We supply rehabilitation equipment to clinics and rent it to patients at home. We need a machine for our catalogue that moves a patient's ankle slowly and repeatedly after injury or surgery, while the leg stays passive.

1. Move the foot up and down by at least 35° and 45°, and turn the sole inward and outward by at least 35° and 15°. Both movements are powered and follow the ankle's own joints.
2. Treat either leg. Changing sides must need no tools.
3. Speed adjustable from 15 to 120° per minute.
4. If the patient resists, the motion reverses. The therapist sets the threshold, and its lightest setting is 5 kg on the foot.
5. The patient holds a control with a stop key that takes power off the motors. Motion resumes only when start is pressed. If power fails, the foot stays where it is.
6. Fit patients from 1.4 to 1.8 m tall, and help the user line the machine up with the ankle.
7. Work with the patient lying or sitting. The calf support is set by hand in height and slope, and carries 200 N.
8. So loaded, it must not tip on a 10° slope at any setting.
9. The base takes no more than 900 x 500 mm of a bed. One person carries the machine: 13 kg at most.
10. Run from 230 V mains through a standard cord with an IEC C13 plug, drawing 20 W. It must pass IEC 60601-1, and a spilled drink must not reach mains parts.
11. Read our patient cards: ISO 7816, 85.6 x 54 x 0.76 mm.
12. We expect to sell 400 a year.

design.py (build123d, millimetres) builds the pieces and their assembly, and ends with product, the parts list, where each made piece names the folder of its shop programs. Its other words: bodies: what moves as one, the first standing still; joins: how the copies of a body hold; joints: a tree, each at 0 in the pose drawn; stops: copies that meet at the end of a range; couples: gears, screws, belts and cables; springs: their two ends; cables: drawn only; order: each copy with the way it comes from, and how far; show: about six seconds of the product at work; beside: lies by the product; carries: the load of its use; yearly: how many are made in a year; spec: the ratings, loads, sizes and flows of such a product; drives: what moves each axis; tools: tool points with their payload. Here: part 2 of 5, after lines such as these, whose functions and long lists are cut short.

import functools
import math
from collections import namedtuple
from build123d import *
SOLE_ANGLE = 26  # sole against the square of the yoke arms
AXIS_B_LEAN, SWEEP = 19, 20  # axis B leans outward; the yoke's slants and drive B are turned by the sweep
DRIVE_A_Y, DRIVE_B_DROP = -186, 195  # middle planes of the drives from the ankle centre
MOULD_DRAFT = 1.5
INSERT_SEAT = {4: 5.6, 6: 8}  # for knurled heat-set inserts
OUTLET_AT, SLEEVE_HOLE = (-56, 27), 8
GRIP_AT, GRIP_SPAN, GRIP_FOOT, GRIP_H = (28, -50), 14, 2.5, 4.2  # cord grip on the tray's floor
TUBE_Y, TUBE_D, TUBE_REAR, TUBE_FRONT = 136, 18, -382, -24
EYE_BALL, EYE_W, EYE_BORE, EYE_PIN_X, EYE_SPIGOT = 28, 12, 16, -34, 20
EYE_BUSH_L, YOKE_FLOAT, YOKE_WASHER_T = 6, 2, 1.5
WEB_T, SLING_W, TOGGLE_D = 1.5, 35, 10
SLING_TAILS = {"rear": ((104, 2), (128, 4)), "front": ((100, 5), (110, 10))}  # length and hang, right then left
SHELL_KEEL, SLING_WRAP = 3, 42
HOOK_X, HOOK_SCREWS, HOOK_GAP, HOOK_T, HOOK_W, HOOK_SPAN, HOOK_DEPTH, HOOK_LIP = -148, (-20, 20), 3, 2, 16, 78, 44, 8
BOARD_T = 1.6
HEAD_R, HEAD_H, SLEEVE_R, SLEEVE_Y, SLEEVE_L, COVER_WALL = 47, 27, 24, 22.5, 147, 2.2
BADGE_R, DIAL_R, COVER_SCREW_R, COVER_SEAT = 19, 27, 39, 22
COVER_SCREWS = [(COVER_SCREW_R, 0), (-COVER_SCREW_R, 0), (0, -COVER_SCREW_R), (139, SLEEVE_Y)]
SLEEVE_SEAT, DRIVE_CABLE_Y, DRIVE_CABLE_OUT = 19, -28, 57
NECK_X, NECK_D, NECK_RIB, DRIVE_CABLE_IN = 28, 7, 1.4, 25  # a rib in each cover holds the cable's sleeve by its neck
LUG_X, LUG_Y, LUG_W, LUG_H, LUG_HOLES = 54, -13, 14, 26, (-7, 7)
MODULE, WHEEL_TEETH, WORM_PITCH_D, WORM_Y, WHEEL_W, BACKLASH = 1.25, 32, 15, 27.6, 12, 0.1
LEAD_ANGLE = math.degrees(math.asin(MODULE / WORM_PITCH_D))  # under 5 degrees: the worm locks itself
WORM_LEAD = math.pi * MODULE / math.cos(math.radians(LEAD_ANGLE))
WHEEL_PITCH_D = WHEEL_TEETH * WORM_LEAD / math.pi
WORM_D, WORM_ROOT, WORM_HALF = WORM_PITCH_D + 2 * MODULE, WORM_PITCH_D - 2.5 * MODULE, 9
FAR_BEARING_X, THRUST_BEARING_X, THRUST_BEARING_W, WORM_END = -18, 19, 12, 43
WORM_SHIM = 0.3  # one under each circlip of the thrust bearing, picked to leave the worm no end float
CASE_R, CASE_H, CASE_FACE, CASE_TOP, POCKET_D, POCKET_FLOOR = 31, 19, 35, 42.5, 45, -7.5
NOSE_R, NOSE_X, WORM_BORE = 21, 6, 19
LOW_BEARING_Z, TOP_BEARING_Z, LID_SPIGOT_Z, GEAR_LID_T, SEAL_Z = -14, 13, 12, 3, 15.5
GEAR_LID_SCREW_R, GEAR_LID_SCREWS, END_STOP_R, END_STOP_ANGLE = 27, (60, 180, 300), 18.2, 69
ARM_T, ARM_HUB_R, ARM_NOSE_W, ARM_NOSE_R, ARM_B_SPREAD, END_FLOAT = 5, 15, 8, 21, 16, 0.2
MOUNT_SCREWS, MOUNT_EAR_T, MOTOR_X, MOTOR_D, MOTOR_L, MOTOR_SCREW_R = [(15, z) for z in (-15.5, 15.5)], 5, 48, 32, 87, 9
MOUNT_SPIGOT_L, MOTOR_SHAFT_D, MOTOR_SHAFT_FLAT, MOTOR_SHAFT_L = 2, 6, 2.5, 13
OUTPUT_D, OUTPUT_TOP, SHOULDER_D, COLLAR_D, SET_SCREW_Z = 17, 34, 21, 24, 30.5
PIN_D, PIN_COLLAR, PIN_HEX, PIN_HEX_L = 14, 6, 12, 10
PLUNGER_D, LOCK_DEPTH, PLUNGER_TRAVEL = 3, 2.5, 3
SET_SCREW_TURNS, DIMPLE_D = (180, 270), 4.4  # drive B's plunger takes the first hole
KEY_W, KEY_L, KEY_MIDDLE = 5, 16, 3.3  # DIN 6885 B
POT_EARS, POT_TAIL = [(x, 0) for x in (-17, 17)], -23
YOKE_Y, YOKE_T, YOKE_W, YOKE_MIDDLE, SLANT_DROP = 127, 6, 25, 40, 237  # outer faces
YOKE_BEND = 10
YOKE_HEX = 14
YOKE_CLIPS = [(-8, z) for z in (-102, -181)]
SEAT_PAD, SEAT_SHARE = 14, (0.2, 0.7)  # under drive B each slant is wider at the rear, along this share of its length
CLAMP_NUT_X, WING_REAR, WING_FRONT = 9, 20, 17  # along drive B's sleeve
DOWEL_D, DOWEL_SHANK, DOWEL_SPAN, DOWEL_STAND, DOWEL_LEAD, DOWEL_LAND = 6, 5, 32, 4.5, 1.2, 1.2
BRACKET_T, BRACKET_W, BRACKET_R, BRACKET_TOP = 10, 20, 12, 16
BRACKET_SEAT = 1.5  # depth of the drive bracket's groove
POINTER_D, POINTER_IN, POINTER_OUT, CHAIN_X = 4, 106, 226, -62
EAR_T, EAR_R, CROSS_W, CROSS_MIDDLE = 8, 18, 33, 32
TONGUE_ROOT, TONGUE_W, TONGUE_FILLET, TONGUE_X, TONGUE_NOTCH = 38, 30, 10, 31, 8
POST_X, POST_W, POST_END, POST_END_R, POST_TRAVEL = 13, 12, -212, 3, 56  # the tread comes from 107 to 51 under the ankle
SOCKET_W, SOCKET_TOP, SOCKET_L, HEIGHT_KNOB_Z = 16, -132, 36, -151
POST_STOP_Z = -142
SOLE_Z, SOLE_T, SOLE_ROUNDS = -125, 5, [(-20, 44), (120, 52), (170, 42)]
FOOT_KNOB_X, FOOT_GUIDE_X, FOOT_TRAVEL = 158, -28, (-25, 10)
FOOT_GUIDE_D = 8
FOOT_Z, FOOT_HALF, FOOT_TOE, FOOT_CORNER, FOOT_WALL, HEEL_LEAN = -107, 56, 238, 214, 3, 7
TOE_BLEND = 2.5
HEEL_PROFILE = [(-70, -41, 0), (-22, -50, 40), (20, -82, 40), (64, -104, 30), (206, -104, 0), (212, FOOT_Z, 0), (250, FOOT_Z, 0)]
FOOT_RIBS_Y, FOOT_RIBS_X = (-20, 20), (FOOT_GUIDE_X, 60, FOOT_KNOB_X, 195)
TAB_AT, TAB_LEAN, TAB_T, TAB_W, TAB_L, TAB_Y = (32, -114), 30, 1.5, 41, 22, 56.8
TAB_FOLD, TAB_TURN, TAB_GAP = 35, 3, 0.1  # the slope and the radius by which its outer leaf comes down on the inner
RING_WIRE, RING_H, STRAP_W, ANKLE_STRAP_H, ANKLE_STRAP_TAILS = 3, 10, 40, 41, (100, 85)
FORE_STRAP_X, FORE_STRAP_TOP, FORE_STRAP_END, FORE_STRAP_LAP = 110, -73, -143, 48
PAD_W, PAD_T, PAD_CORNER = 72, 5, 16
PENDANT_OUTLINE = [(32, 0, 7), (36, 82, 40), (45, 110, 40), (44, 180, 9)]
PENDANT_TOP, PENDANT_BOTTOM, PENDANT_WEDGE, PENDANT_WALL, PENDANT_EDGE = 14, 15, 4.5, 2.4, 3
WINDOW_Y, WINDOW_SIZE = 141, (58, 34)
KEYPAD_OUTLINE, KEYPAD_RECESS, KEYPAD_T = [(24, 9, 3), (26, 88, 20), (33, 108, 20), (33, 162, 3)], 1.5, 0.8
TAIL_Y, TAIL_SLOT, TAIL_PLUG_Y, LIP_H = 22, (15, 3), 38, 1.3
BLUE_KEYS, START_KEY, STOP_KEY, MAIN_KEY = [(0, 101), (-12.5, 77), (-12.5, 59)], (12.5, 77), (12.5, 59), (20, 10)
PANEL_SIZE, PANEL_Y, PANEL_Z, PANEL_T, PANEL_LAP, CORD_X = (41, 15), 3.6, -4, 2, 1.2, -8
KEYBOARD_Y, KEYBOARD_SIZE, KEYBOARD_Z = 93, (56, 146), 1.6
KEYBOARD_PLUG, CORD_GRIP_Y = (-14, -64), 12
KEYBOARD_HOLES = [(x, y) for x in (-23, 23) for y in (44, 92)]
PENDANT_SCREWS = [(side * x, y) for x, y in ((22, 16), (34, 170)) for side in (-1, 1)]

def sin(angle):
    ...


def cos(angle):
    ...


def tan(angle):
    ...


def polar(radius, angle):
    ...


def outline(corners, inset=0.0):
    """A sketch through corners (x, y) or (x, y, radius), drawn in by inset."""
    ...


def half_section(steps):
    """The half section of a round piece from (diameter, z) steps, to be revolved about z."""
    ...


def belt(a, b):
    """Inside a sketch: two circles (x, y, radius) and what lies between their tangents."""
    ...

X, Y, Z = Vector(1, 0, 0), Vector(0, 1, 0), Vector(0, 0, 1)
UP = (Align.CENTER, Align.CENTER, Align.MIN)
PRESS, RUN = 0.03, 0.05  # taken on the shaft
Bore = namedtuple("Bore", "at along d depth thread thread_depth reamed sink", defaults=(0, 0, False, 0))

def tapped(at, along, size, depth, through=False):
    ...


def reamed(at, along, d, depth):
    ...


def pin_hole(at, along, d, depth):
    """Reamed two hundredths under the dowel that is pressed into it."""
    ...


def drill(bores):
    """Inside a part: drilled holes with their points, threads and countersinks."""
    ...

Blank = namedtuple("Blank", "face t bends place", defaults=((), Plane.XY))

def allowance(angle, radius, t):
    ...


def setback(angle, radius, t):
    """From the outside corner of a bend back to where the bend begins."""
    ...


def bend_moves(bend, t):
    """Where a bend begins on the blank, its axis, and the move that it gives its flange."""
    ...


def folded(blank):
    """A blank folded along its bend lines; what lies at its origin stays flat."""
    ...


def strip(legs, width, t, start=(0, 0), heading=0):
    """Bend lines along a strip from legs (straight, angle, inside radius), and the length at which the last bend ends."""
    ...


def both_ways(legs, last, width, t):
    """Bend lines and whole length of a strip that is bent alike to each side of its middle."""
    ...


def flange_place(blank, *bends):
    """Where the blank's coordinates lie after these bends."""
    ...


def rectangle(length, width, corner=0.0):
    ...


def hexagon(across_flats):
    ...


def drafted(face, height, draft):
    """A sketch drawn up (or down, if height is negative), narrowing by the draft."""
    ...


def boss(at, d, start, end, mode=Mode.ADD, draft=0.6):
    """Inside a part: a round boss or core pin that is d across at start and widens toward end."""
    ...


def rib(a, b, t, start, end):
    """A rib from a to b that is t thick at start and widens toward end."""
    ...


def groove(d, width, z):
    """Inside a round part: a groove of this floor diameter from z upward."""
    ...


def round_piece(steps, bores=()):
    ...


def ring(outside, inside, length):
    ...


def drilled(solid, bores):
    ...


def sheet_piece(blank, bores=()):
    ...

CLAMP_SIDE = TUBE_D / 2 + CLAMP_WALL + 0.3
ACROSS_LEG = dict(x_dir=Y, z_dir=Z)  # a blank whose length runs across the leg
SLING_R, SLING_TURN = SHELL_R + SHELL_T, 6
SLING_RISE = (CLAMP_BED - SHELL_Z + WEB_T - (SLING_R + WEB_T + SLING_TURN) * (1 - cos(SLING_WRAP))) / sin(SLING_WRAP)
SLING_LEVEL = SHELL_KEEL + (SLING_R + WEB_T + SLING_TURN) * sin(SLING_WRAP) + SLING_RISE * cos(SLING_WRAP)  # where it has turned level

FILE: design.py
@functools.cache
def sling_blank(which):
    """It runs under the shell, up through its slots and over both clamps; each end is sewn round a toggle."""
    legs = [(SHELL_KEEL, SLING_WRAP, SLING_R), (SLING_RISE, -SLING_WRAP, SLING_TURN), (TUBE_Y + CLAMP_SIDE - 1 - SLING_LEVEL, -90, 2)]
    bends, corners = [], []
    for side, (length, hang) in zip((-1, 1), SLING_TAILS[which]):
        heading = 90 - 90 * side
        over, run = strip(legs, SLING_W, WEB_T, heading=heading)
        heading -= side * hang
        root, along, across = Vector(side * (run + 1), 0), Vector(polar(1, heading)), Vector(polar(SLING_W / 2, heading - 90))
        roll, end = strip([(length, 300, TOGGLE_D / 2)], SLING_W, WEB_T, root, heading)
        neck, tip = root + along * (length - 2), root + along * (end + 0.5)
        bends += over + roll
        corners += [root - Y * side * SLING_W / 2, neck + across, tip + across, tip - across, neck - across, root + Y * side * SLING_W / 2]
    return Blank(outline([(c.X, c.Y) for c in corners]), WEB_T, bends, Plane((0, 0, -WEB_T), **ACROSS_LEG))


def toggle_places(which):
    blank = sling_blank(which)
    for *over, roll in (blank.bends[:4], blank.bends[4:]):
        a, b, _, axis, _ = bend_moves(roll, WEB_T)
        yield flange_place(blank, *over) * Plane(axis.position + (b - a) / 2, z_dir=axis.direction).location


def make_rear_sling():
    return sheet_piece(sling_blank("rear"))


def make_front_sling():
    return sheet_piece(sling_blank("front"))


TOGGLE_L, TOGGLE_WALL = SLING_W + 3, 2


def make_toggle():
    return round_piece([(d, z * TOGGLE_L / 2) for d, z in ((TOGGLE_D - 2 * TOGGLE_WALL, -1), (TOGGLE_D, -1), (TOGGLE_D, 1), (TOGGLE_D - 2 * TOGGLE_WALL, 1))])


HOOK_BORES = [Bore((x, 0, HOOK_T), -Z, 3.4, HOOK_T + 1, sink=6) for x in HOOK_SCREWS]


def hook_blank():
    """The pendant's grip drops between its arms with 4 to spare, and its head rests on them; the lips end beside the keypad."""
    back = setback(90, HOOK_T, HOOK_T)
    bends, length = both_ways([(HOOK_SPAN / 2 - back, 90, HOOK_T), (HOOK_DEPTH - 2 * back, 90, HOOK_T)], HOOK_LIP, HOOK_W, HOOK_T)
    return Blank(rectangle(length, HOOK_W, 3), HOOK_T, bends)


def make_pendant_hook():
    return sheet_piece(hook_blank(), HOOK_BORES)


# ---------------------------------------------------------------- Drive (twice)

CASE_SCREW = (0, COVER_SCREW_R)  # the one screw of the cover that goes into the gear case
SEATS = [COVER_SEAT] * 3 + [SLEEVE_SEAT]
SLEEVE_PLACE = Plane((0, DRIVE_CABLE_Y, 0), x_dir=Y, z_dir=X).location  # z along the cable


@functools.cache
def drive_skin(inset):
    """The half of the drum and its sleeve that lies above the seam."""
    radius, height, length = HEAD_R - inset, HEAD_H - inset, SLEEVE_L - inset
    with BuildPart() as skin:
        with BuildSketch(Plane.YZ):
            with Locations((SLEEVE_Y, 0)):
                Circle(SLEEVE_R - inset)
        extrude(amount=SLEEVE_L + 5)
        split(bisect_by=Plane((length, 0, 0), z_dir=(-cos(MOULD_DRAFT), 0, -sin(MOULD_DRAFT))))
        if inset < 1:
            fillet(skin.faces().sort_by(Axis.X)[-1].edges(), 1.5)
        split(bisect_by=Plane.XY)
        revolve(half_section([(0, 0), (2 * radius, 0), (2 * (radius - height * tan(MOULD_DRAFT)), height, 3 - inset), (0, height)]).rotate(Axis.Z, 180), Axis.Z)
    return skin.part


def seam_band(outer, inner):
    """A band round the seam between two insets, for the lip and its rebate."""
    with BuildSketch() as band:
        for inset, mode in ((outer, Mode.ADD), (inner, Mode.SUBTRACT)):
            with BuildSketch(mode=mode):
                Circle(HEAD_R - inset)
                with Locations((0, SLEEVE_Y)):
                    Rectangle(SLEEVE_L - inset, 2 * (SLEEVE_R - inset), align=(Align.MIN, Align.CENTER))
    return band.face()


def cover_openings():
    """Notches at the seam for the lug and for the cable's sleeve."""
    with BuildPart() as openings:
        with BuildSketch(Plane.YZ.offset(28)):
            near, far, top = LUG_Y - LUG_W / 2 - 0.3, LUG_Y + LUG_W / 2 + 0.3, LUG_H / 2 + 0.3
            add(outline([(near - 0.3, 0), (near, -top), (far, -top), (far + 0.3, 0), (far, top), (near, top)]))
        extrude(amount=25)
        steps = [(0, NECK_X - 1), (NECK_D, NECK_X - 1), (NECK_D, NECK_X + 1), (SLEEVE_HOLE, NECK_X + 1), (SLEEVE_HOLE, HEAD_R), (0, HEAD_R)]
        revolve(SLEEVE_PLACE * half_section(steps), Axis((0, DRIVE_CABLE_Y, 0), X))
    return openings.part


def cover_bosses():
    """Screw bosses from the seam up to the wall, and the rib for the sleeve's neck; each is tied to the wall above the lip."""
    with BuildPart() as bosses:
        loft([Pos(NECK_X, DRIVE_CABLE_Y, z) * rectangle(NECK_RIB + 2 * z * tan(0.6), NECK_D + 4 + 2 * z * tan(0.6)) for z in (0, HEAD_H)], ruled=True)
        add(rib((NECK_X, -HEAD_R), (NECK_X, DRIVE_CABLE_Y - 5), NECK_RIB, 2.5, HEAD_H))
        for at in COVER_SCREWS:
            boss(at, 6.4, 0, HEAD_H)
            out = Vector(at).normalized() if at[0] < HEAD_R else X
            add(rib(Vector(at) + out * 2, Vector(at) + out * 9, 1.4, 2.5, HEAD_H))
        add(drive_skin(COVER_WALL / 2), mode=Mode.INTERSECT)
    return bosses.part


def inner_cover_marks():
    """What the cavity forms on the output side: the dial's recess, the shaft's hole and the screws' wells."""
    with BuildPart() as marks:
        revolve(half_section([(0, HEAD_H + 1), (2 * DIAL_R + 1, HEAD_H + 1), (2 * DIAL_R, HEAD_H - 0.5), (COLLAR_D + 1, HEAD_H - 0.5), (COLLAR_D + 1, HEAD_H - COVER_WALL), (0, HEAD_H - COVER_WALL)]), Axis.Z)
        for at, seat in zip([*COVER_SCREWS, CASE_SCREW], [*SEATS, COVER_SEAT]):
            boss(at, 6.2, seat, HEAD_H + 1, draft=1)
    return marks.part


def make_inner_cover():
    with BuildPart() as wells:
        for at, seat in zip([*COVER_SCREWS, CASE_SCREW], [*SEATS, COVER_SEAT]):
            out = Vector(at).normalized() if at[0] < HEAD_R else X
            boss(at, 9, seat - 3, HEAD_H)
            add(rib(Vector(at) + out * 2, Vector(at) + out * 9, 5, seat - 3, HEAD_H))
        add(drive_skin(COVER_WALL / 2), mode=Mode.INTERSECT)
    with BuildPart() as cover:
        add(drive_skin(0))
        add(drive_skin(COVER_WALL), mode=Mode.SUBTRACT)
        extrude(seam_band(1.05, COVER_WALL + 1), 1.7, dir=Z, mode=Mode.SUBTRACT)
        add([cover_bosses(), wells.part])
        for at, seat in zip([*COVER_SCREWS, CASE_SCREW], [*SEATS, COVER_SEAT]):
            boss(at, 3.15, seat + 1, 0 if at != CASE_SCREW else CASE_H, Mode.SUBTRACT)
        add([inner_cover_marks(), cover_openings()], mode=Mode.SUBTRACT)
    return cover.part


def badge_recess():
    return round_piece([(0, HEAD_H + 1), (2 * BADGE_R + 4, HEAD_H + 1), (2 * BADGE_R, HEAD_H - 0.8), (0, HEAD_H - 0.8)])


def make_outer_cover():
    with BuildPart() as half:
        add(drive_skin(0))
        add(drive_skin(COVER_WALL), mode=Mode.SUBTRACT)
        extrude(seam_band(1.2, COVER_WALL), 1.5, dir=-Z)
        add(cover_bosses())
        for at in COVER_SCREWS:
            boss(at, 2.05, 15, 0, Mode.SUBTRACT)
        add([badge_recess(), cover_openings()], mode=Mode.SUBTRACT)
    with BuildPart() as cover:
        mirror(half.part, Plane.XY)
    return cover.part


CASE_TOP_BORES = [tapped((*at, CASE_H), -Z, 3, 7) for at in (*(polar(GEAR_LID_SCREW_R, a) for a in GEAR_LID_SCREWS), CASE_SCREW)]
CASE_BOTTOM_BORES = [tapped((*at, -CASE_H), Z, 3, 6) for at in POT_EARS]
MOUNT_BORES = [tapped((CASE_FACE, *at), -X, 4, 8) for at in MOUNT_SCREWS]
LUG_BORES = [tapped((LUG_X, LUG_Y, z), -X, 5, 13) for z in LUG_HOLES]
LUG_STEP = CASE_FACE + 1
# (diameter, floor): H7 seats of 3000 and of 688, which floats, along the worm, and of 6903 under the wheel; all are sealed, and the case is filled with gear grease
WORM_STEPS = [(26, THRUST_BEARING_X), (WORM_BORE, FAR_BEARING_X + 5)]
FAR_SEAT = reamed((CASE_FACE, WORM_Y, 0), -X, 16, CASE_FACE + CASE_R)
CIRCLIP_X = THRUST_BEARING_X + THRUST_BEARING_W + WORM_SHIM  # both circlips lie against the far flanks of their grooves
CASE_GROOVE = (27.2, 1.3, CIRCLIP_X - 0.1)  # DIN 472, 26 x 1.2: the worm's thrust stays in the case, both ways
WHEEL_STEPS = [(POCKET_D, POCKET_FLOOR), (30, LOW_BEARING_Z), (26, -CASE_H)]


def stepped_bore(steps, mouth):
    """The half section of a bore that narrows in steps, with a lead-in at its mouth."""
    corners, z = [(0, mouth), (steps[0][0] + 1, mouth)], mouth - 0.5
    for d, floor in steps:
        corners, z = corners + [(d, z), (d, floor)], floor
    return half_section(corners + [(0, z)])


def case_outline():
    near, far = LUG_Y - LUG_W / 2, LUG_Y + LUG_W / 2
    with BuildSketch() as case:
        Circle(CASE_R)
        add(outline([(-CASE_R, 0), (0, near), (LUG_X, near), (LUG_X, far), (CASE_FACE, far, 6.5), (CASE_FACE, CASE_TOP), (-13, CASE_TOP, 25), (-26, 34, 10)]))
        fillet(case.vertices().sort_by_distance((CASE_R, near, 0))[0], 6.5)
    return case.face()


def make_gear_case():
    with BuildPart() as case:
        extrude(case_outline(), CASE_H, both=True)
        for side in (-1, 1):
            with Locations((LUG_STEP + 20, LUG_Y, side * (LUG_H / 2 + 5))):
                Box(40, 40, 10, mode=Mode.SUBTRACT)
        with BuildSketch(Plane.YZ.offset(NOSE_X)):  # the nose is rounded to lie in the sleeve
            with Locations((SLEEVE_Y + 15, 0)):
                Rectangle(30, 60)
            with Locations((SLEEVE_Y, 0)):
                Circle(NOSE_R, mode=Mode.SUBTRACT)
        extrude(amount=40, mode=Mode.SUBTRACT)
        revolve(stepped_bore(WHEEL_STEPS, CASE_H), Axis.Z, mode=Mode.SUBTRACT)
        revolve(WORM_PLACE * stepped_bore(WORM_STEPS, CASE_FACE), Axis((0, WORM_Y, 0), X), mode=Mode.SUBTRACT)
        add(WORM_PLACE * Pos(0, 0, CASE_GROOVE[2]) * ring(CASE_GROOVE[0], WORM_BORE, CASE_GROOVE[1]), mode=Mode.SUBTRACT)
        drill([FAR_SEAT] + CASE_TOP_BORES + CASE_BOTTOM_BORES + MOUNT_BORES + LUG_BORES)
    return case.part


WORM_PLACE = Plane((0, WORM_Y, 0), x_dir=Y, z_dir=X).location  # z along the worm
GEAR_LID_TOP, SPIGOT_D, SEAL_GROOVE = CASE_H + GEAR_LID_T, POCKET_D - RUN, (POCKET_D - 2.4, 2)
GEAR_LID_OUTSIDE = [(SPIGOT_D - 1, LID_SPIGOT_Z), (SPIGOT_D, LID_SPIGOT_Z + 0.5), (SPIGOT_D, CASE_H), (2 * CASE_R, CASE_H), (2 * CASE_R, GEAR_LID_TOP - 0.4), (2 * CASE_R - 0.8, GEAR_LID_TOP)]
GEAR_LID_INSIDE = [(31, LID_SPIGOT_Z), (30, LID_SPIGOT_Z + 0.5), (30, TOP_BEARING_Z + 7 + END_FLOAT), (COLLAR_D + 1, TOP_BEARING_Z + 7 + END_FLOAT), (COLLAR_D + 1, GEAR_LID_TOP)]
END_STOPS = [polar(END_STOP_R, side * END_STOP_ANGLE) for side in (-1, 1)]  # drive A's stop arm meets them 50 degrees from its middle, and drive B's 34
GEAR_LID_BORES = [*(Bore((*polar(GEAR_LID_SCREW_R, a), GEAR_LID_TOP), -Z, 3.4, GEAR_LID_T + 1, sink=6.8) for a in GEAR_LID_SCREWS),
                  *(pin_hole((*at, GEAR_LID_TOP), -Z, 4, GEAR_LID_TOP - LID_SPIGOT_Z + 2) for at in END_STOPS)]


def make_gear_lid():
    with BuildPart() as lid:
        revolve(half_section(GEAR_LID_OUTSIDE + GEAR_LID_INSIDE[::-1]), Axis.Z)
        groove(*SEAL_GROOVE, SEAL_Z - SEAL_GROOVE[1] / 2)
        drill(GEAR_LID_BORES)
    return lid.part


MOUNT_EARS = [(y - WORM_Y, z) for y, z in MOUNT_SCREWS]
MOUNT_FLOOR = MOTOR_X - 3.5
MOUNT_STEPS, MOUNT_SPIGOT = [(24, MOUNT_FLOOR), (12, MOTOR_X)], WORM_STEPS[0][0] - RUN
MOTOR_SCREWS = [polar(MOTOR_SCREW_R, 120 * k) for k in range(3)]
MOUNT_HOLES = [*(Bore((*at, CASE_FACE), Z, 4.5, MOUNT_EAR_T + 1) for at in MOUNT_EARS), *(Bore((*at, MOUNT_FLOOR), Z, 3.4, 4.5) for at in MOTOR_SCREWS)]


def mount_outline():
    with BuildSketch() as plan:
        Circle(MOTOR_D / 2)
        for at in MOUNT_EARS:
            belt((0, 0, 9), (*at, 4))
        fillet([v for v in plan.vertices() if abs(math.hypot(v.X, v.Y) - MOTOR_D / 2) < 0.01 and v.X < 0], 5.5)
    return plan.face()


def make_motor_mount():
    """Its spigot centres it in the bearing's seat. It carries the gearmotor alone, and comes off with it by two screws."""
    with BuildPart() as mount:
        extrude(Pos(0, 0, CASE_FACE) * mount_outline(), MOUNT_EAR_T, dir=Z)
        (room, _), (pilot, _) = MOUNT_STEPS
        end = CASE_FACE - MOUNT_SPIGOT_L
        revolve(half_section([(0, end), (MOUNT_SPIGOT - 0.6, end), (MOUNT_SPIGOT, end + 0.3), (MOUNT_SPIGOT, CASE_FACE), (MOTOR_D, CASE_FACE), (MOTOR_D, MOTOR_X), (0, MOTOR_X)]), Axis.Z)
        revolve(half_section([(0, end), (room, end), (room, MOUNT_FLOOR), (pilot, MOUNT_FLOOR), (pilot, MOTOR_X), (0, MOTOR_X)]), Axis.Z, mode=Mode.SUBTRACT)
        drill(MOUNT_HOLES)
    return mount.part


def flatted(play):
    """The section of the gearmotor's shaft, with its flat."""
    with BuildSketch() as section:
        Circle((MOTOR_SHAFT_D + play) / 2)
        split(bisect_by=Plane.YZ.offset(MOTOR_SHAFT_FLAT + play / 2), keep=Keep.BOTTOM)
    return section.face()


BEARING_FIT, FAR_FIT = 0.01, 0.006  # k5
WORM_NECK, WORM_GROOVE = 11.6, (9.6, 1.1, CIRCLIP_X - 0.1)  # DIN 471, 10 x 1
WORM_FAR_END = [(7.2, FAR_BEARING_X), (8 + FAR_FIT, FAR_BEARING_X + 0.4), (8 + FAR_FIT, FAR_BEARING_X + 5), (10.4, FAR_BEARING_X + 5), (10.4, -WORM_HALF), (WORM_D, -WORM_HALF)]
WORM_MOTOR_END = [(9.2, WORM_END), (10 + BEARING_FIT, WORM_END - 0.4), (10 + BEARING_FIT, THRUST_BEARING_X), (WORM_NECK, THRUST_BEARING_X), (WORM_NECK, WORM_HALF), (WORM_D, WORM_HALF)]
WORM_SOCKET_FLOOR = MOTOR_X - MOTOR_SHAFT_L - 0.5
WORM_PILOT = Bore((0, 0, WORM_END), -Z, 2 * MOTOR_SHAFT_FLAT, WORM_END - WORM_SOCKET_FLOOR + 2, sink=MOTOR_SHAFT_D + 0.8)
WORM_GAP_FLOOR = WORM_LEAD / 2 - 2.5 * MODULE * tan(20)


def make_worm():
    floor, crest = WORM_ROOT / 2, WORM_D / 2 + 0.2
    mouth = WORM_GAP_FLOOR + 2 * (crest - floor) * tan(20)
    gap = Plane.XZ * outline([(floor, -WORM_GAP_FLOOR / 2), (crest, -mouth / 2), (crest, mouth / 2), (floor, WORM_GAP_FLOOR / 2)])
    turn = Solid.sweep(gap, Edge.make_helix(WORM_LEAD, WORM_LEAD, WORM_PITCH_D / 2), is_frenet=True)
    with BuildPart() as worm:
        revolve(half_section([(0, FAR_BEARING_X), *WORM_FAR_END, *WORM_MOTOR_END[::-1], (0, WORM_END)]).rotate(Axis.Z, 50), Axis.Z)
        for k in range(-4, 3):
            add(Pos(0, 0, (k + 0.5) * WORM_LEAD) * turn, mode=Mode.SUBTRACT)
        groove(*WORM_GROOVE)
        drill([WORM_PILOT])
        extrude(Pos(0, 0, WORM_SOCKET_FLOOR) * flatted(RUN), MOTOR_SHAFT_L, dir=Z, mode=Mode.SUBTRACT)
    return worm.part


WHEEL_RIM_D, WHEEL_HUB_D, WHEEL_HUB_TOP = WHEEL_PITCH_D + 3 * MODULE, 27, 6.3
WHEEL_BLANK = [(SHOULDER_D, LOW_BEARING_Z + 7), (SHOULDER_D, -WHEEL_W / 2), (WHEEL_RIM_D, -WHEEL_W / 2), (WHEEL_RIM_D, WHEEL_W / 2), (WHEEL_HUB_D, WHEEL_W / 2), (WHEEL_HUB_D, WHEEL_HUB_TOP)]
WHEEL_BORE, KEYWAY_TO = OUTPUT_D + 0.02, OUTPUT_D / 2 + 2.3


def wheel_gap(z):
    """The gap between two teeth, z from the wheel's middle plane: each flank is the involute of the worm's thread as that plane cuts it."""
    pitch, worm = WHEEL_PITCH_D / 2, WORM_PITCH_D / 2
    wrap = math.asin(z / worm)
    shift = WORM_Y - pitch - worm * math.cos(wrap)
    root, top = WORM_Y - math.sqrt((WORM_D / 2 + MODULE / 4) ** 2 - z**2), WHEEL_RIM_D / 2 + 0.3

    def flank(side, radius):
        pressure = math.atan(tan(20) * math.cos(wrap) + side * tan(LEAD_ANGLE) * math.sin(wrap))
        roll = math.acos(min(pitch * math.cos(pressure) / radius, 1))
        on_pitch = WORM_LEAD * wrap / math.tau + side * (WORM_LEAD / 4 + BACKLASH / 2 - shift * math.tan(pressure))
        return polar(radius, math.degrees(on_pitch / pitch + side * (math.tan(roll) - roll - math.tan(pressure) + pressure)))

    with BuildSketch(Plane.XY.offset(z)) as gap:
        with BuildLine():
            behind, ahead = (Spline([flank(side, root + (top - root) * k / 4) for k in range(5)]) for side in (-1, 1))
            Line(behind @ 0, ahead @ 0)
            Line(behind @ 1, ahead @ 1)
        make_face()
    return gap.sketch.face()


def make_worm_wheel():
    """Its throat wraps the worm, so the flanks meet along lines: by ISO 14521 they bear 355 MPa at 15 N m and 430 at 22, and the roots 30; CuSn12Ni takes 520 and 100.
    A throat needs a hob that plunges, so the wheel comes from a gear maker's catalogue."""
    with BuildPart() as gap:
        loft([wheel_gap(k * (WHEEL_W + 0.2) / 6) for k in range(-3, 4)])
    with BuildPart() as wheel:
        revolve(half_section([(WHEEL_BORE, WHEEL_BLANK[0][1]), *WHEEL_BLANK, (WHEEL_BORE, WHEEL_HUB_TOP)]), Axis.Z)
        Torus(WORM_Y, WORM_PITCH_D / 2 - MODULE, mode=Mode.SUBTRACT)
        with PolarLocations(0, WHEEL_TEETH, 180 / WHEEL_TEETH):
            add(gap.part, mode=Mode.SUBTRACT)
        with Locations((KEYWAY_TO / 2, 0, 0)):
            Box(KEYWAY_TO, KEY_W, 40, mode=Mode.SUBTRACT)
    return wheel.part


def stop_arm_blank(spread):
    """It shares the wheel's key, and takes the motor's full torque to an end stop if the controller overruns. Spreading its flanks shortens the travel."""
    flank = [Vector(x, ARM_NOSE_W / 2).rotate(Axis.Z, spread) for x in (ARM_HUB_R / 2, ARM_NOSE_R)]
    with BuildSketch() as arm:
        Circle(ARM_HUB_R)
        add(outline([*((p.X, -p.Y, 1) for p in flank), *((p.X, p.Y, 1) for p in flank[::-1])]))
        fillet([v for v in arm.vertices() if v.X > 0 and v.Y and abs(math.hypot(v.X, v.Y) - ARM_HUB_R) < 0.01], 1)
        Circle(OUTPUT_D / 2 + 0.15, mode=Mode.SUBTRACT)
        with Locations((KEYWAY_TO / 2, 0)):
            Rectangle(KEYWAY_TO + 0.4, KEY_W + 0.3, mode=Mode.SUBTRACT)
    return Blank(arm.face(), ARM_T)


def make_stop_arm():
    return sheet_piece(stop_arm_blank(0))


def make_wide_stop_arm():
    """Drive B's: it stops either foot at 24 degrees of eversion and 44 of inversion."""
    return sheet_piece(stop_arm_blank(ARM_B_SPREAD))


SPACER_Z = WHEEL_HUB_TOP + ARM_T
SPACER_BORE, SPACER_L = OUTPUT_D + 0.1, TOP_BEARING_Z - END_FLOAT - SPACER_Z


def make_spacer():
    return ring(SHOULDER_D, SPACER_BORE, SPACER_L)


OUTPUT_END, OUTPUT_GROOVE = -16.5, (16.2, 1.1, LOW_BEARING_Z - 1.1)  # DIN 471, 17 x 1
OUTPUT_SHAFT = [(5.2, POT_TAIL), (6, POT_TAIL + 0.4), (6, OUTPUT_END), (OUTPUT_D - 0.8, OUTPUT_END), (OUTPUT_D + BEARING_FIT, OUTPUT_END + 0.4), (OUTPUT_D + BEARING_FIT, TOP_BEARING_Z + 7),
                (SHOULDER_D, TOP_BEARING_Z + 7), (SHOULDER_D, TOP_BEARING_Z + 7.5), (COLLAR_D, TOP_BEARING_Z + 7.5), (COLLAR_D, OUTPUT_TOP - 0.4), (COLLAR_D - 0.8, OUTPUT_TOP)]
OUTPUT_SOCKET = [(PIN_D + 1, OUTPUT_TOP), (PIN_D, OUTPUT_TOP - 0.5), (PIN_D, OUTPUT_TOP - PIN_COLLAR - 0.5), (PIN_HEX, OUTPUT_TOP - PIN_COLLAR - 0.5)]
HEX_FLOOR = OUTPUT_TOP - PIN_COLLAR - PIN_HEX_L - 0.5
OUTPUT_PILOT = Bore((0, 0, OUTPUT_TOP), -Z, PIN_HEX, OUTPUT_TOP - HEX_FLOOR + 1.5)
SET_SCREW_BORES = [tapped((*polar(COLLAR_D / 2, a), SET_SCREW_Z), -Vector(polar(1, a)), 5, 5.5, through=True) for a in SET_SCREW_TURNS]
KEY_FLOOR, POT_FLAT = OUTPUT_D / 2 - 3, 2


def keyed_hexagon(across_flats):
    """One corner is taken off, so that a pin goes into its socket one way only."""
    with BuildSketch() as section:
        add(hexagon(across_flats))
        split(bisect_by=Plane.YZ.offset(across_flats / 2), keep=Keep.BOTTOM)
    return section.face()


def key_seat():
    with BuildSketch() as seat:
        with Locations((0, KEY_MIDDLE)):
            SlotCenterToCenter(KEY_L, KEY_W, rotation=90)
    return seat.face()


def make_output_shaft():
    with BuildPart() as shaft:
        revolve(half_section([(0, POT_TAIL), *OUTPUT_SHAFT, *OUTPUT_SOCKET, (0, OUTPUT_SOCKET[-1][1])]), Axis.Z)
        groove(*OUTPUT_GROOVE)
        drill([OUTPUT_PILOT, *SET_SCREW_BORES])
        extrude(Pos(0, 0, HEX_FLOOR) * keyed_hexagon(PIN_HEX + RUN), 20, dir=Z, mode=Mode.SUBTRACT)
        extrude(Plane.YZ.offset(KEY_FLOOR) * key_seat(), 5, dir=X, mode=Mode.SUBTRACT)
        with Locations((POT_FLAT + 2, 0, POT_TAIL)):
            Box(4, 8, 6, align=UP, mode=Mode.SUBTRACT)
    return shaft.part


# ---------------------------------------------------------------- Yoke

def slant_corner(y, drop):
    """Depth under the ankle at which a slant, square to axis B and drop from the ankle, passes y."""
    return (drop - y * sin(AXIS_B_LEAN)) / cos(AXIS_B_LEAN)


YOKE_DEPTH, ARM_L = slant_corner(YOKE_MIDDLE, SLANT_DROP), slant_corner(YOKE_Y, SLANT_DROP)
SLANT_L = (YOKE_Y - YOKE_MIDDLE) / cos(AXIS_B_LEAN) - setback(AXIS_B_LEAN, YOKE_BEND, YOKE_T) - setback(90 - AXIS_B_LEAN, YOKE_BEND, YOKE_T)
YOKE_AHEAD = round(SLANT_L * tan(SWEEP))
SLANT_Z = DRIVE_B_DROP - SLANT_DROP  # the slant's underside from drive B's seam
ON_DRIVE_B = {side: Rot(side * AXIS_B_LEAN, 0, 0) * Pos(0, 0, -DRIVE_B_DROP) * Rot(0, 0, side * SWEEP) for side in (-1, 1)}  # for the right leg and the left

SLANT_DOWN = {side: Vector(0, side * sin(AXIS_B_LEAN), -cos(AXIS_B_LEAN)) for side in (-1, 1)}


DOWELS_Y = [side * DOWEL_SPAN / 2 for side in (-1, 1)]


def on_slant(y, side, z=YOKE_T):
    """A point on the middle line of the bracket's seat, z above a slant's underside."""
    return tuple((ON_DRIVE_B[side] * Pos(CLAMP_NUT_X, y, SLANT_Z + z)).position)


YOKE_BORES = [
    Bore((0, -YOKE_Y, 0), Y, YOKE_HEX - 0.5, YOKE_T + 1),
    tapped((0, YOKE_Y, 0), -Y, 10, YOKE_T, through=True),
    *(tapped((x, -YOKE_Y, z), Y, 3, YOKE_T, through=True) for x, z in YOKE_CLIPS),
    *(reamed(on_slant(0, side), SLANT_DOWN[side], 9, YOKE_T + 2) for side in (-1, 1)),
    *(Bore(on_slant(y, side, 0), -SLANT_DOWN[side], DOWEL_D + 0.03, YOKE_T + 2, reamed=True, sink=DOWEL_D + 1) for side in (-1, 1) for y in DOWELS_Y),
]


def yoke_blank():
    """A flat middle, two slants swept back from it, and two arms."""
    low, high = allowance(AXIS_B_LEAN, YOKE_BEND, YOKE_T), allowance(90 - AXIS_B_LEAN, YOKE_BEND, YOKE_T)
    middle = YOKE_MIDDLE - setback(AXIS_B_LEAN, YOKE_BEND, YOKE_T)
    arm = middle + low + SLANT_L
    pivot = arm + high + ARM_L - setback(90 - AXIS_B_LEAN, YOKE_BEND, YOKE_T)
    centre_line = [(-pivot, YOKE_AHEAD), (-arm, YOKE_AHEAD), (-middle - low, 0), (middle + low, 0), (arm, YOKE_AHEAD), (pivot, YOKE_AHEAD)]
    bends = [strip([leg], YOKE_W, YOKE_T, (0, y), heading)[0][0] for leg, y in (((arm, 90 - AXIS_B_LEAN, YOKE_BEND), YOKE_AHEAD), ((middle, AXIS_B_LEAN, YOKE_BEND), 0)) for heading in (0, 180)]
    pads = [(side * (middle + low + share * SLANT_L), share * YOKE_AHEAD + YOKE_W / 2 + SEAT_PAD, 20) for side in (-1, 1) for share in SEAT_SHARE]
    with BuildSketch() as yoke:
        add(outline([(x, y - YOKE_W / 2) for x, y in centre_line] + sorted([(x, y + YOKE_W / 2) for x, y in centre_line] + pads, reverse=True)))
        with Locations(centre_line[0], centre_line[-1]):
            Circle(YOKE_W / 2)
    return Blank(yoke.face(), YOKE_T, bends, Plane((YOKE_AHEAD, 0, -YOKE_DEPTH), **ACROSS_LEG))


def make_yoke():
    with BuildPart() as yoke:
        add(folded(yoke_blank()))
        drill(YOKE_BORES)
        extrude(Plane.XZ.offset(YOKE_Y - YOKE_T) * hexagon(YOKE_HEX), YOKE_T, mode=Mode.SUBTRACT)
    return yoke.part


def hexagon_cut(section, start, end):
    """Inside a round part: mills a length of it to this section."""
    with BuildSketch(Plane.XY.offset(start), mode=Mode.PRIVATE) as waste:
        Circle(PIN_D)
        add(section, mode=Mode.SUBTRACT)
    extrude(waste.sketch, end - start, dir=Z, mode=Mode.SUBTRACT)


def lock_hole(collar_end, turn, d, sink=0):
    """In a pin's collar, under a tapped hole of the output shaft."""
    return Bore((*polar(PIN_D / 2, -turn), collar_end - PIN_COLLAR + OUTPUT_TOP - SET_SCREW_Z), -Vector(polar(1, -turn)), d, LOCK_DEPTH + 0.5, sink=sink)


def plug_steps(collar_end):
    """The collar and the round blank of the hexagon that go into an output shaft."""
    return [(PIN_D - RUN, collar_end + PIN_HEX_L - 1), (PIN_HEX - 0.2, collar_end + PIN_HEX_L), (0, collar_end + PIN_HEX_L)]


DRIVE_PIN_COLLAR = -DRIVE_A_Y - OUTPUT_TOP + PIN_COLLAR - YOKE_Y + YOKE_T  # z runs outward from the arm's inner face
DRIVE_PIN = [(0, -4), (18, -4), (20, -3), (20, 0), (16.1, 0), (16.1, YOKE_T - 0.8), (PIN_D - RUN, YOKE_T - 0.2), *plug_steps(DRIVE_PIN_COLLAR)]
BRACKET_PIN = [(0, -EAR_T - 3), (20, -EAR_T - 3), (22, -EAR_T - 2), (22, -EAR_T), (PIN_D - RUN, -EAR_T), *plug_steps(PIN_COLLAR)]  # welded round its head
DRIVE_PIN_BORES = [lock_hole(DRIVE_PIN_COLLAR, turn, 2, sink=DIMPLE_D) for turn in SET_SCREW_TURNS]
BRACKET_PIN_BORES = [lock_hole(PIN_COLLAR, SET_SCREW_TURNS[0], PLUNGER_D + 0.2)]  # wide enough to leave the torque to the hexagon


def make_drive_pin():
    """One hexagon is pressed into the yoke. At the other, two cone points clamp it in the output shaft and hold 30 N m, so neither end has play."""
    with BuildPart() as pin:
        revolve(half_section(DRIVE_PIN), Axis.Z)
        hexagon_cut(hexagon(YOKE_HEX + PRESS), 0, YOKE_T)
        hexagon_cut(keyed_hexagon(PIN_HEX), DRIVE_PIN_COLLAR, DRIVE_PIN_COLLAR + PIN_HEX_L)
        drill(DRIVE_PIN_BORES)
    return pin.part


def make_bracket_pin():
    with BuildPart() as pin:
        revolve(half_section(BRACKET_PIN), Axis.Z)
        hexagon_cut(keyed_hexagon(PIN_HEX), PIN_COLLAR, PIN_COLLAR + PIN_HEX_L)
        drill(BRACKET_PIN_BORES)
    return pin.part


IDLE_HEAD = TUBE_Y + EYE_W / 2 + YOKE_FLOAT - YOKE_Y  # z runs outward from the arm's outer face; this side floats, and takes up the widths of yoke and frame
IDLE_RELIEF = (8.6, 1.6, -1.6)
IDLE_PIN = [(8.6, -YOKE_T - 6), (10, -YOKE_T - 5.3), (10, 0), (PIN_D - RUN, 0), (PIN_D - RUN, IDLE_HEAD), (20, IDLE_HEAD), (20, IDLE_HEAD + 2.5), (19, IDLE_HEAD + 3)]
IDLE_SOCKET = Bore((0, 0, IDLE_HEAD + 3), -Z, 6, 6)
IDLE_BORE = POINTER_D + 0.2


def make_idle_pin():
    with BuildPart() as pin:
        revolve(half_section([(IDLE_BORE, IDLE_PIN[0][1]), *IDLE_PIN, (IDLE_BORE, IDLE_PIN[-1][1])]), Axis.Z)
        groove(*IDLE_RELIEF)
        drill([IDLE_SOCKET])
        extrude(Pos(0, 0, IDLE_HEAD - 1) * hexagon(6 + RUN), 5, mode=Mode.SUBTRACT)
    return pin.part


POINTER = [(0, POINTER_IN), (2, POINTER_IN), (POINTER_D, POINTER_IN + 2), (POINTER_D, POINTER_OUT - 0.4), (POINTER_D - 0.8, POINTER_OUT), (0, POINTER_OUT)]
POINTER_EYE = POINTER_OUT - 3
POINTER_BORES = [Bore((POINTER_D / 2, 0, POINTER_EYE), -X, 2, POINTER_D + 1)]


def make_pointer():
    return round_piece(POINTER, POINTER_BORES)


CLAMP_NUT = [(6, -YOKE_T + 0.3), (8.2, -YOKE_T + 0.3), (9 + PRESS, -YOKE_T + 1), (9 + PRESS, 0), (16, 0), (16, 1), (15, 1.5), (6, 1.5)]


def make_clamp_nut():
    return round_piece(CLAMP_NUT)


BRACKET_BACK = LUG_X + BRACKET_T - BRACKET_SEAT
BRACKET_BORES = [
    *(Bore((BRACKET_BACK, LUG_Y, z), -X, 5.5, BRACKET_T + 1, sink=11.3) for z in LUG_HOLES),
    Bore((CLAMP_NUT_X, 0, SLANT_Z - BRACKET_T), Z, 6.6, BRACKET_T + 1),
    *(pin_hole((CLAMP_NUT_X, y, SLANT_Z - BRACKET_T), Z, DOWEL_SHANK, BRACKET_T + 2) for y in DOWELS_Y),
]


def drive_bracket_blank():
    """Carries drive B by its lug, and is clamped under the slant on the side of the leg that is treated.
    The two dowels in its wing take drive B's torque, 310 N each at its limit. The flexion load would tip the wing about its edge, and the knob holds it shut:
    the peak asks 1.6 kN with the load on the ball of the foot and 2.5 at mid-foot (2.2 and 3.9 at full inversion), and 3.75 N m on the knob give 6 through its thrust bearing."""
    bends, run = strip([(LUG_X - BRACKET_SEAT - BRACKET_R - CLAMP_NUT_X, 90, BRACKET_R)], BRACKET_W, BRACKET_T)
    end = run + BRACKET_TOP - SLANT_Z - BRACKET_R
    near, far = BRACKET_W / 2, BRACKET_W / 2 - 2 * LUG_Y  # the lug lies beside the drive's axis, and the wing evenly about it
    corners = [(-WING_REAR, -near, 4), (end, -near, 2), (end, near, 2), (WING_FRONT, near, 10), (WING_FRONT, far, 4), (-WING_REAR, far, 4)]
    return Blank(outline(corners), BRACKET_T, bends, Plane((CLAMP_NUT_X, LUG_Y, SLANT_Z - BRACKET_T)))


def bracket_groove():
    """Drive B's lug lies in it. Its flanks take the twist that the foot's load puts on the lug; the screws only draw it in."""
    return Plane((LUG_X, LUG_Y, 0), x_dir=Z, z_dir=-X) * Pos(2, 0) * rectangle(LUG_H + 11, LUG_W + RUN, 3.2)


def make_drive_bracket():
    with BuildPart() as bracket:
        add(folded(drive_bracket_blank()))
        extrude(bracket_groove(), BRACKET_SEAT, dir=-X, mode=Mode.SUBTRACT)
        drill(BRACKET_BORES)
    return bracket.part


# ---------------------------------------------------------------- Foot

EAR_DROP = DRIVE_B_DROP - OUTPUT_TOP
CROSS_DEPTH = slant_corner(CROSS_MIDDLE, EAR_DROP)
EAR_BORES = [reamed(SLANT_DOWN[side] * (EAR_DROP - EAR_T), SLANT_DOWN[side], PIN_D, EAR_T + 2) for side in (-1, 1)]


def foot_bracket_blank():
    """An ear for each leg, square to that leg's axis B, and a tongue that lies along the sole and narrows as its load falls.
    The worms lock, so it is sized for the patient: 300 N on the forefoot are 160 to 185 MPa in tongue and strip, and leave no set in annealed 304."""
    back = setback(AXIS_B_LEAN, EAR_T, EAR_T)
    ears, length = both_ways([(CROSS_MIDDLE - back, AXIS_B_LEAN, EAR_T)], (EAR_DROP * sin(AXIS_B_LEAN) - CROSS_MIDDLE) / cos(AXIS_B_LEAN) - back, CROSS_W, EAR_T)
    back = setback(SOLE_ANGLE, EAR_T, EAR_T)
    tongue, run = strip([(TONGUE_X - back, SOLE_ANGLE, EAR_T)], TONGUE_ROOT, EAR_T, heading=-90)
    tip = run + POST_X - SOCKET_W / 2 - (TONGUE_X * cos(SOLE_ANGLE) - CROSS_DEPTH * sin(SOLE_ANGLE)) - back
    half = [(TONGUE_W / 2, -tip - TONGUE_NOTCH, 5), (TONGUE_ROOT / 2, -run - 1, 0), (TONGUE_ROOT / 2, -CROSS_W / 2, TONGUE_FILLET), (length / 2, -CROSS_W / 2, 0), (length / 2, CROSS_W / 2, 0)]
    with BuildSketch() as bracket:
        add(outline([*half, *((-x, y, r) for x, y, r in half[::-1])]))
        with Locations([(side * length / 2, 0) for side in (-1, 1)]):
            Circle(EAR_R)
        with Locations((0, -tip - SOCKET_W / 2)):  # the socket is welded into this notch
            Rectangle(SOCKET_W + 0.3, SOCKET_W, mode=Mode.SUBTRACT)
    return Blank(bracket.face(), EAR_T, tongue + ears, Plane((0, 0, -CROSS_DEPTH), **ACROSS_LEG))


def make_foot_bracket():
    return sheet_piece(foot_bracket_blank(), EAR_BORES)


SOCKET_BORE = POST_W + 0.15
SOCKET_BORES = [Bore((SOCKET_W / 2, 0, HEIGHT_KNOB_Z), -X, 6.6, 3), Bore((0, SOCKET_W / 2, POST_STOP_Z), -Y, 3.2, 3)]
POST_SLOT_W, POST_SLOT_DEPTH = 3.4, 3.8


def make_post_socket():
    with BuildPart() as socket:
        extrude(Pos(0, 0, SOCKET_TOP) * rectangle(SOCKET_W, SOCKET_W, 1), -SOCKET_L)
        extrude(Pos(0, 0, SOCKET_TOP) * rectangle(SOCKET_BORE, SOCKET_BORE), -SOCKET_L, mode=Mode.SUBTRACT)
        drill(SOCKET_BORES)
    return socket.part


def post_slot():
    """The socket's stop screw runs in it."""
    with BuildSketch() as slot:
        with Locations((0, POST_STOP_Z - POST_TRAVEL / 2)):
            SlotOverall(POST_TRAVEL + 3.05, POST_SLOT_W, rotation=90)
    return slot.face()


def post_side():
    return outline([(-POST_W / 2, POST_END, POST_END_R), (POST_W / 2, POST_END, POST_END_R), (POST_W / 2, SOLE_Z), (-POST_W / 2, SOLE_Z)])


def make_post():
    with BuildPart() as post:
        extrude(Pos(0, 0, POST_END) * rectangle(POST_W, POST_W, 1), SOLE_Z - POST_END)
        extrude(Plane.XZ * post_side(), POST_W, both=True, mode=Mode.INTERSECT)
        extrude(Plane.XZ.offset(-POST_W / 2) * post_slot(), POST_SLOT_DEPTH, dir=-Y, mode=Mode.SUBTRACT)
    return post.part


def sole_plate_blank():
    back, ahead = FOOT_TRAVEL
    with BuildSketch() as plate:
        for (x0, r0), (x1, r1) in zip(SOLE_ROUNDS, SOLE_ROUNDS[1:]):
            belt((x0, 0, r0), (x1, 0, r1))
        with Locations((FOOT_GUIDE_X + (back + ahead) / 2, 0)):  # its ends stop the guide bush
            SlotOverall(ahead - back + FOOT_GUIDE_D + 0.05, FOOT_GUIDE_D + 0.3, mode=Mode.SUBTRACT)
        with Locations((FOOT_KNOB_X - 20, 0)):
            SlotOverall(76, 6.3, mode=Mode.SUBTRACT)
    return Blank(plate.face(), SOLE_T)


def make_sole_plate():
    return sheet_piece(sole_plate_blank())


GUIDE_BUSH_L = SOLE_T + 1.5  # its screw is drawn tight, and its flange leaves the plate 0.3
GUIDE_BUSH = [(6.2, 0), (FOOT_GUIDE_D, 0), (FOOT_GUIDE_D, SOLE_T + 0.3), (14, SOLE_T + 0.3), (14, GUIDE_BUSH_L), (6.2, GUIDE_BUSH_L)]


def make_guide_bush():
    return round_piece(GUIDE_BUSH)


FOOT_BOTTOM, HEEL_TOP = SOLE_Z + SOLE_T, -38
TAB_BORES = [Bore((TAB_AT[0], side * FOOT_HALF, TAB_AT[1]), -side * Y, 4.2, FOOT_WALL + 1) for side in (-1, 1)]


def foot_outline(z, inset):
    """The shell flares upward all round, and its heel leans back."""
    grow = (z - FOOT_Z) * tan(MOULD_DRAFT) - inset
    half, heel = FOOT_HALF + grow, -HEEL_LEAN * (z - FOOT_Z) / (HEEL_TOP - FOOT_Z)
    with BuildSketch(Plane.XY.offset(z)) as plan:
        with BuildLine():
            ThreePointArc((heel, half), (heel - half, 0), (heel, -half))
            Line((heel, -half), (FOOT_CORNER + grow, -half))
            ThreePointArc((FOOT_CORNER + grow, -half), (FOOT_TOE + grow, 0), (FOOT_CORNER + grow, half))
            Line((FOOT_CORNER + grow, half), (heel, half))
        make_face()
        fillet(plan.vertices().group_by(Axis.X)[-1], 14 + grow)
    return plan.sketch.face()


def above_foot(reach=FOOT_HALF + 10):
    """The room of the foot, and all that lies above the shell's rim."""
    first, last = HEEL_PROFILE[0], HEEL_PROFILE[-1]
    with BuildPart() as above:
        extrude(Plane.XZ * outline([(first[0] - reach, first[1]), *HEEL_PROFILE, (last[0] + reach, last[1]), (last[0] + reach, 40), (first[0] - reach, 40)]), reach, both=True)
        loft([foot_outline(z, FOOT_WALL) for z in (FOOT_Z, HEEL_TOP)], ruled=True)
    return above.part


def foot_shell_moulding():
    roof = FOOT_Z - FOOT_WALL
    with BuildPart() as hollow:
        add(drafted(foot_outline(FOOT_BOTTOM, 2.2), roof - FOOT_BOTTOM, 1))
        add([rib((-60, y), (FOOT_TOE, y), 1.6, FOOT_BOTTOM, roof) for y in FOOT_RIBS_Y], mode=Mode.SUBTRACT)
        add([rib((x, -FOOT_HALF), (x, FOOT_HALF), 1.6, FOOT_BOTTOM, roof) for x in FOOT_RIBS_X], mode=Mode.SUBTRACT)
        add([rib((TAB_AT[0] + x, side * (FOOT_HALF - 8)), (TAB_AT[0] + x, side * FOOT_HALF), 1.6, FOOT_BOTTOM, roof) for x in (-4.5, 4.5) for side in (-1, 1)], mode=Mode.SUBTRACT)  # hold the tabs' nuts
        for x in (FOOT_GUIDE_X, FOOT_KNOB_X):
            boss((x, 0), 14, FOOT_BOTTOM, roof, Mode.SUBTRACT)
            boss((x, 0), INSERT_SEAT[6], roof, FOOT_BOTTOM, draft=0)
    with BuildPart() as shell:
        loft([foot_outline(z, 0) for z in (FOOT_BOTTOM, HEEL_TOP)], ruled=True)
        add([above_foot(), hollow.part], mode=Mode.SUBTRACT)
        fillet(shell.edges().filter_by_position(Axis.Z, FOOT_Z - 0.1, FOOT_Z + 0.1).filter_by_position(Axis.X, FOOT_CORNER, FOOT_TOE + 1), TOE_BLEND)
        with Locations((FORE_STRAP_X, 0, FOOT_BOTTOM)):  # the forefoot strap runs under the shell here
            Box(STRAP_W + 2, 3 * FOOT_HALF, 2 * (WEB_T + 0.3), mode=Mode.SUBTRACT)
    return shell.part


def make_foot_shell():
    return drilled(foot_shell_moulding(), TAB_BORES)


TAB_CURL = RING_WIRE / 2 + 0.1
RING_Z, TAB_STACK = TAB_T + TAB_CURL, 2 * TAB_T + TAB_GAP


def strap_tab_blank():
    """It is folded round the ring and back on itself, and its screw goes through both leaves: 130 N are 4 MPa beside the holes.
    The first hole lies behind the origin, so that the origin is on the sheet."""
    radii = TAB_CURL + TAB_TURN + TAB_T
    slope = (2 * TAB_CURL - TAB_GAP - radii * (1 - cos(TAB_FOLD))) / sin(TAB_FOLD)
    level = TAB_L - radii * sin(TAB_FOLD) - slope * cos(TAB_FOLD)  # from here down the leaves lie on each other
    bends, run = strip([(TAB_L - 10, 180 + TAB_FOLD, TAB_CURL), (slope, -TAB_FOLD, TAB_TURN)], TAB_W, TAB_T, heading=90)
    span, neck = 10 + run + level, level - 0.5
    with BuildSketch() as tab:
        with Locations((0, -10)):
            add(outline([(0, -11, 6), (TAB_W / 2, neck), (TAB_W / 2, span - neck), (0, span + 11, 6), (-TAB_W / 2, span - neck), (-TAB_W / 2, neck)]))
            with Locations((0, 0), (0, span)):
                Circle(4.2 / 2, mode=Mode.SUBTRACT)
    return Blank(tab.face(), TAB_T, bends, Plane((0, 10, 0)))


def make_strap_tab():
    return sheet_piece(strap_tab_blank())


RING_SIDE, RING_GAP = TAB_W / 2 + 0.5, 0.25


def make_strap_ring():
    with BuildPart() as wire:
        with BuildLine() as path:
            Line((RING_GAP, 0), (RING_SIDE, 0))
            ThreePointArc((RING_SIDE, 0), (RING_SIDE + RING_H / 2, RING_H / 2), (RING_SIDE, RING_H))
            Line((RING_SIDE, RING_H), (-RING_SIDE, RING_H))
            ThreePointArc((-RING_SIDE, RING_H), (-RING_SIDE - RING_H / 2, RING_H / 2), (-RING_SIDE, 0))
            Line((-RING_SIDE, 0), (-RING_GAP, 0))
        with BuildSketch(Plane.YZ.offset(RING_GAP)):
            Circle(RING_WIRE / 2)
        sweep(path=path.wire())
    return wire.part


def ankle_strap_blank():
    """Across the instep and down through both rings; the ends are folded back over the top, one on the other, on hook-and-loop tape.
    Let out to 200 between the rings, for an instep 80 high, each end still holds by 70."""
    loop, turn, layer = RING_WIRE / 2, 3, WEB_T + 0.4
    drop = ANKLE_STRAP_H - turn - TAB_L - RING_H
    bends, ends = [], []
    for k, tail in enumerate(ANKLE_STRAP_TAILS):
        legs = [(TAB_Y + RING_Z - loop - WEB_T - turn, -90, turn), (drop, 227, loop), (1.6, -47, loop), (drop - 4.4 + k * layer, 90, turn + layer)]
        folds, run = strip(legs, STRAP_W, WEB_T, heading=180 * k)
        bends, ends = bends + folds, ends + [run + tail]
    return Blank(Pos((ends[0] - ends[1]) / 2, 0) * rectangle(sum(ends), STRAP_W), WEB_T, bends, Plane((0, 0, ANKLE_STRAP_H), **ACROSS_LEG))


def make_ankle_strap():
    return sheet_piece(ankle_strap_blank())


FORE_STRAP_Z, FORE_STRAP_LAYER = FOOT_BOTTOM + 0.3, WEB_T + 0.1


def fore_strap_blank():
    """Under the shell, up its left side, over the forefoot and down the right side. It closes on its own end along 110, of which a high forefoot takes 50."""
    tight, arch = 1.5, 30
    rise = FORE_STRAP_TOP - FORE_STRAP_Z - 2 * WEB_T - tight - arch
    side = FOOT_HALF + 0.2
    over, run = strip([(side - tight, 90, tight), (rise, 90, arch), (2 * (side - arch) + FORE_STRAP_LAYER, 90, arch)], STRAP_W, WEB_T)
    under, start = strip([(side - tight, 90, tight), (rise, 90, arch - FORE_STRAP_LAYER)], STRAP_W, WEB_T, heading=180)
    start, end = -start - FORE_STRAP_LAP, run + FORE_STRAP_TOP - WEB_T - arch - FORE_STRAP_END
    return Blank(Pos((start + end) / 2, 0) * rectangle(end - start, STRAP_W), WEB_T, over + under, Plane((0, 0, 0), **ACROSS_LEG))


def make_fore_strap():
    return sheet_piece(fore_strap_blank())


PAD_Z = FORE_STRAP_TOP - FORE_STRAP_LAYER - WEB_T - PAD_T


def instep_pad_blank():
    """It lies between the forefoot and its strap."""
    bends, length = both_ways([(19, -32, 20)], 19, PAD_W, PAD_T)
    return Blank(rectangle(length, PAD_W, PAD_CORNER), PAD_T, bends, Plane((0, 0, 0), **ACROSS_LEG))


def make_instep_pad():
    return sheet_piece(instep_pad_blank())


# ---------------------------------------------------------------- Pendant

PENDANT_ROOF = PENDANT_TOP - PENDANT_WALL
KEYBOARD_TOP, KEYPAD_Z, KEY_TRAVEL = KEYBOARD_Z + BOARD_T, PENDANT_TOP - KEYPAD_RECESS, 0.3
KEYPAD_ROOF = KEYPAD_Z - PENDANT_WALL
MAIN_KEYS = [*BLUE_KEYS, START_KEY, STOP_KEY]
CORD_GRIP_Z, CORD_GRIP_HOLES = PANEL_Z + GRIP_H / 2, [(CORD_X + side * GRIP_SPAN / 2, CORD_GRIP_Y) for side in (-1, 1)]


def pendant_plan(inset):
    return outline([*PENDANT_OUTLINE, *((-x, y, r) for x, y, r in PENDANT_OUTLINE[::-1])], inset)


@functools.cache
def pendant_body(side, inset):
    """The face's half (side 1), or the back's, which deepens toward the head."""
    with BuildPart() as body:
        add(drafted(pendant_plan(inset), PENDANT_TOP - inset if side > 0 else -32, 5 if side > 0 else 3))
        if side < 0:
            split(bisect_by=Plane((0, 0, inset - PENDANT_BOTTOM), z_dir=(0, sin(PENDANT_WEDGE), cos(PENDANT_WEDGE))))
        fillet(max(body.faces().filter_by(GeomType.PLANE), key=lambda f: side * f.normal_at().Z).edges(), PENDANT_EDGE - inset)
    return body.part


def panel_opening():
    width, height = PANEL_SIZE
    low, high = PANEL_Z - height / 2, PANEL_Z + height / 2
    return outline([(-width / 2, low), (width / 2, low), (width / 2 + 0.3, 0), (width / 2, high), (-width / 2, high), (-width / 2 - 0.3, 0)])


def panel_guides(side):
    """Two slotted posts in each half hold the end panel behind its opening."""
    half, reach = PANEL_SIZE[0] / 2 + PANEL_LAP, PENDANT_ROOF + 0.5 if side > 0 else PENDANT_WALL - PENDANT_BOTTOM - 1.2
    with BuildPart() as guides:
        add([rib((x, 1.8), (x, PANEL_Y + PANEL_T + 1.6), 2.2, 0, reach) for x in (-half, half)])
        depth = PANEL_SIZE[1] / 2 + PANEL_LAP + side * PANEL_Z + 0.1
        add(drafted(Pos(0, PANEL_Y + PANEL_T / 2) * rectangle(2 * half + 0.5, PANEL_T + 0.3), side * depth, 0.6), mode=Mode.SUBTRACT)
    return guides.part


def keypad_plan(inset):
    return outline([*KEYPAD_OUTLINE, *((-x, y, r) for x, y, r in KEYPAD_OUTLINE[::-1])], inset)


def pendant_seam(outer, inner, height):
    """A band round the seam between two insets, for the back's lip and the face's rebate."""
    with BuildPart() as band:
        with BuildSketch():
            add(pendant_plan(outer))
            add(pendant_plan(inner), mode=Mode.SUBTRACT)
        extrude(amount=height)
    return band.part


def pendant_rebate():
    return pendant_seam(PENDANT_WALL / 2, PENDANT_WALL + 0.5, LIP_H + 0.2)


def face_marks():
    """What the cavity forms in the face: the keypad's recess, and under the keypad the window and the slot for its tail."""
    with BuildPart() as marks:
        extrude(Pos(0, 0, KEYPAD_Z) * keypad_plan(0), KEYPAD_RECESS + 1)
        with BuildSketch(Plane.XY.offset(KEYPAD_ROOF)):
            with Locations((0, WINDOW_Y)):
                RectangleRounded(*WINDOW_SIZE, 1)
            with Locations((0, TAIL_Y)):
                SlotOverall(*TAIL_SLOT)
        extrude(amount=PENDANT_WALL)
    return marks.part


def make_pendant_face():
    with BuildPart() as face:
        add(pendant_body(1, 0))
        add(pendant_body(1, PENDANT_WALL), mode=Mode.SUBTRACT)
        extrude(Pos(0, 0, KEYPAD_ROOF) * keypad_plan(-1.5), KEYPAD_RECESS + 0.5)
        add(rib(*CORD_GRIP_HOLES, 1.4, CORD_GRIP_Z, PENDANT_ROOF + 0.5))  # the cord is clamped on its edge
        for places, start, floor in ((PENDANT_SCREWS, 0, PENDANT_ROOF), (KEYBOARD_HOLES, KEYBOARD_TOP, PENDANT_ROOF), (CORD_GRIP_HOLES, CORD_GRIP_Z, KEYPAD_ROOF)):
            for at in places:
                boss(at, 5.8, start, PENDANT_ROOF + 0.5)
                boss(at, 2.1, floor, start, Mode.SUBTRACT)
        add(panel_guides(1))
        add([face_marks(), pendant_rebate()], mode=Mode.SUBTRACT)
        extrude(Plane.XZ * panel_opening(), 4, both=True, mode=Mode.SUBTRACT)
    return face.part


WELL_SEAT = -3
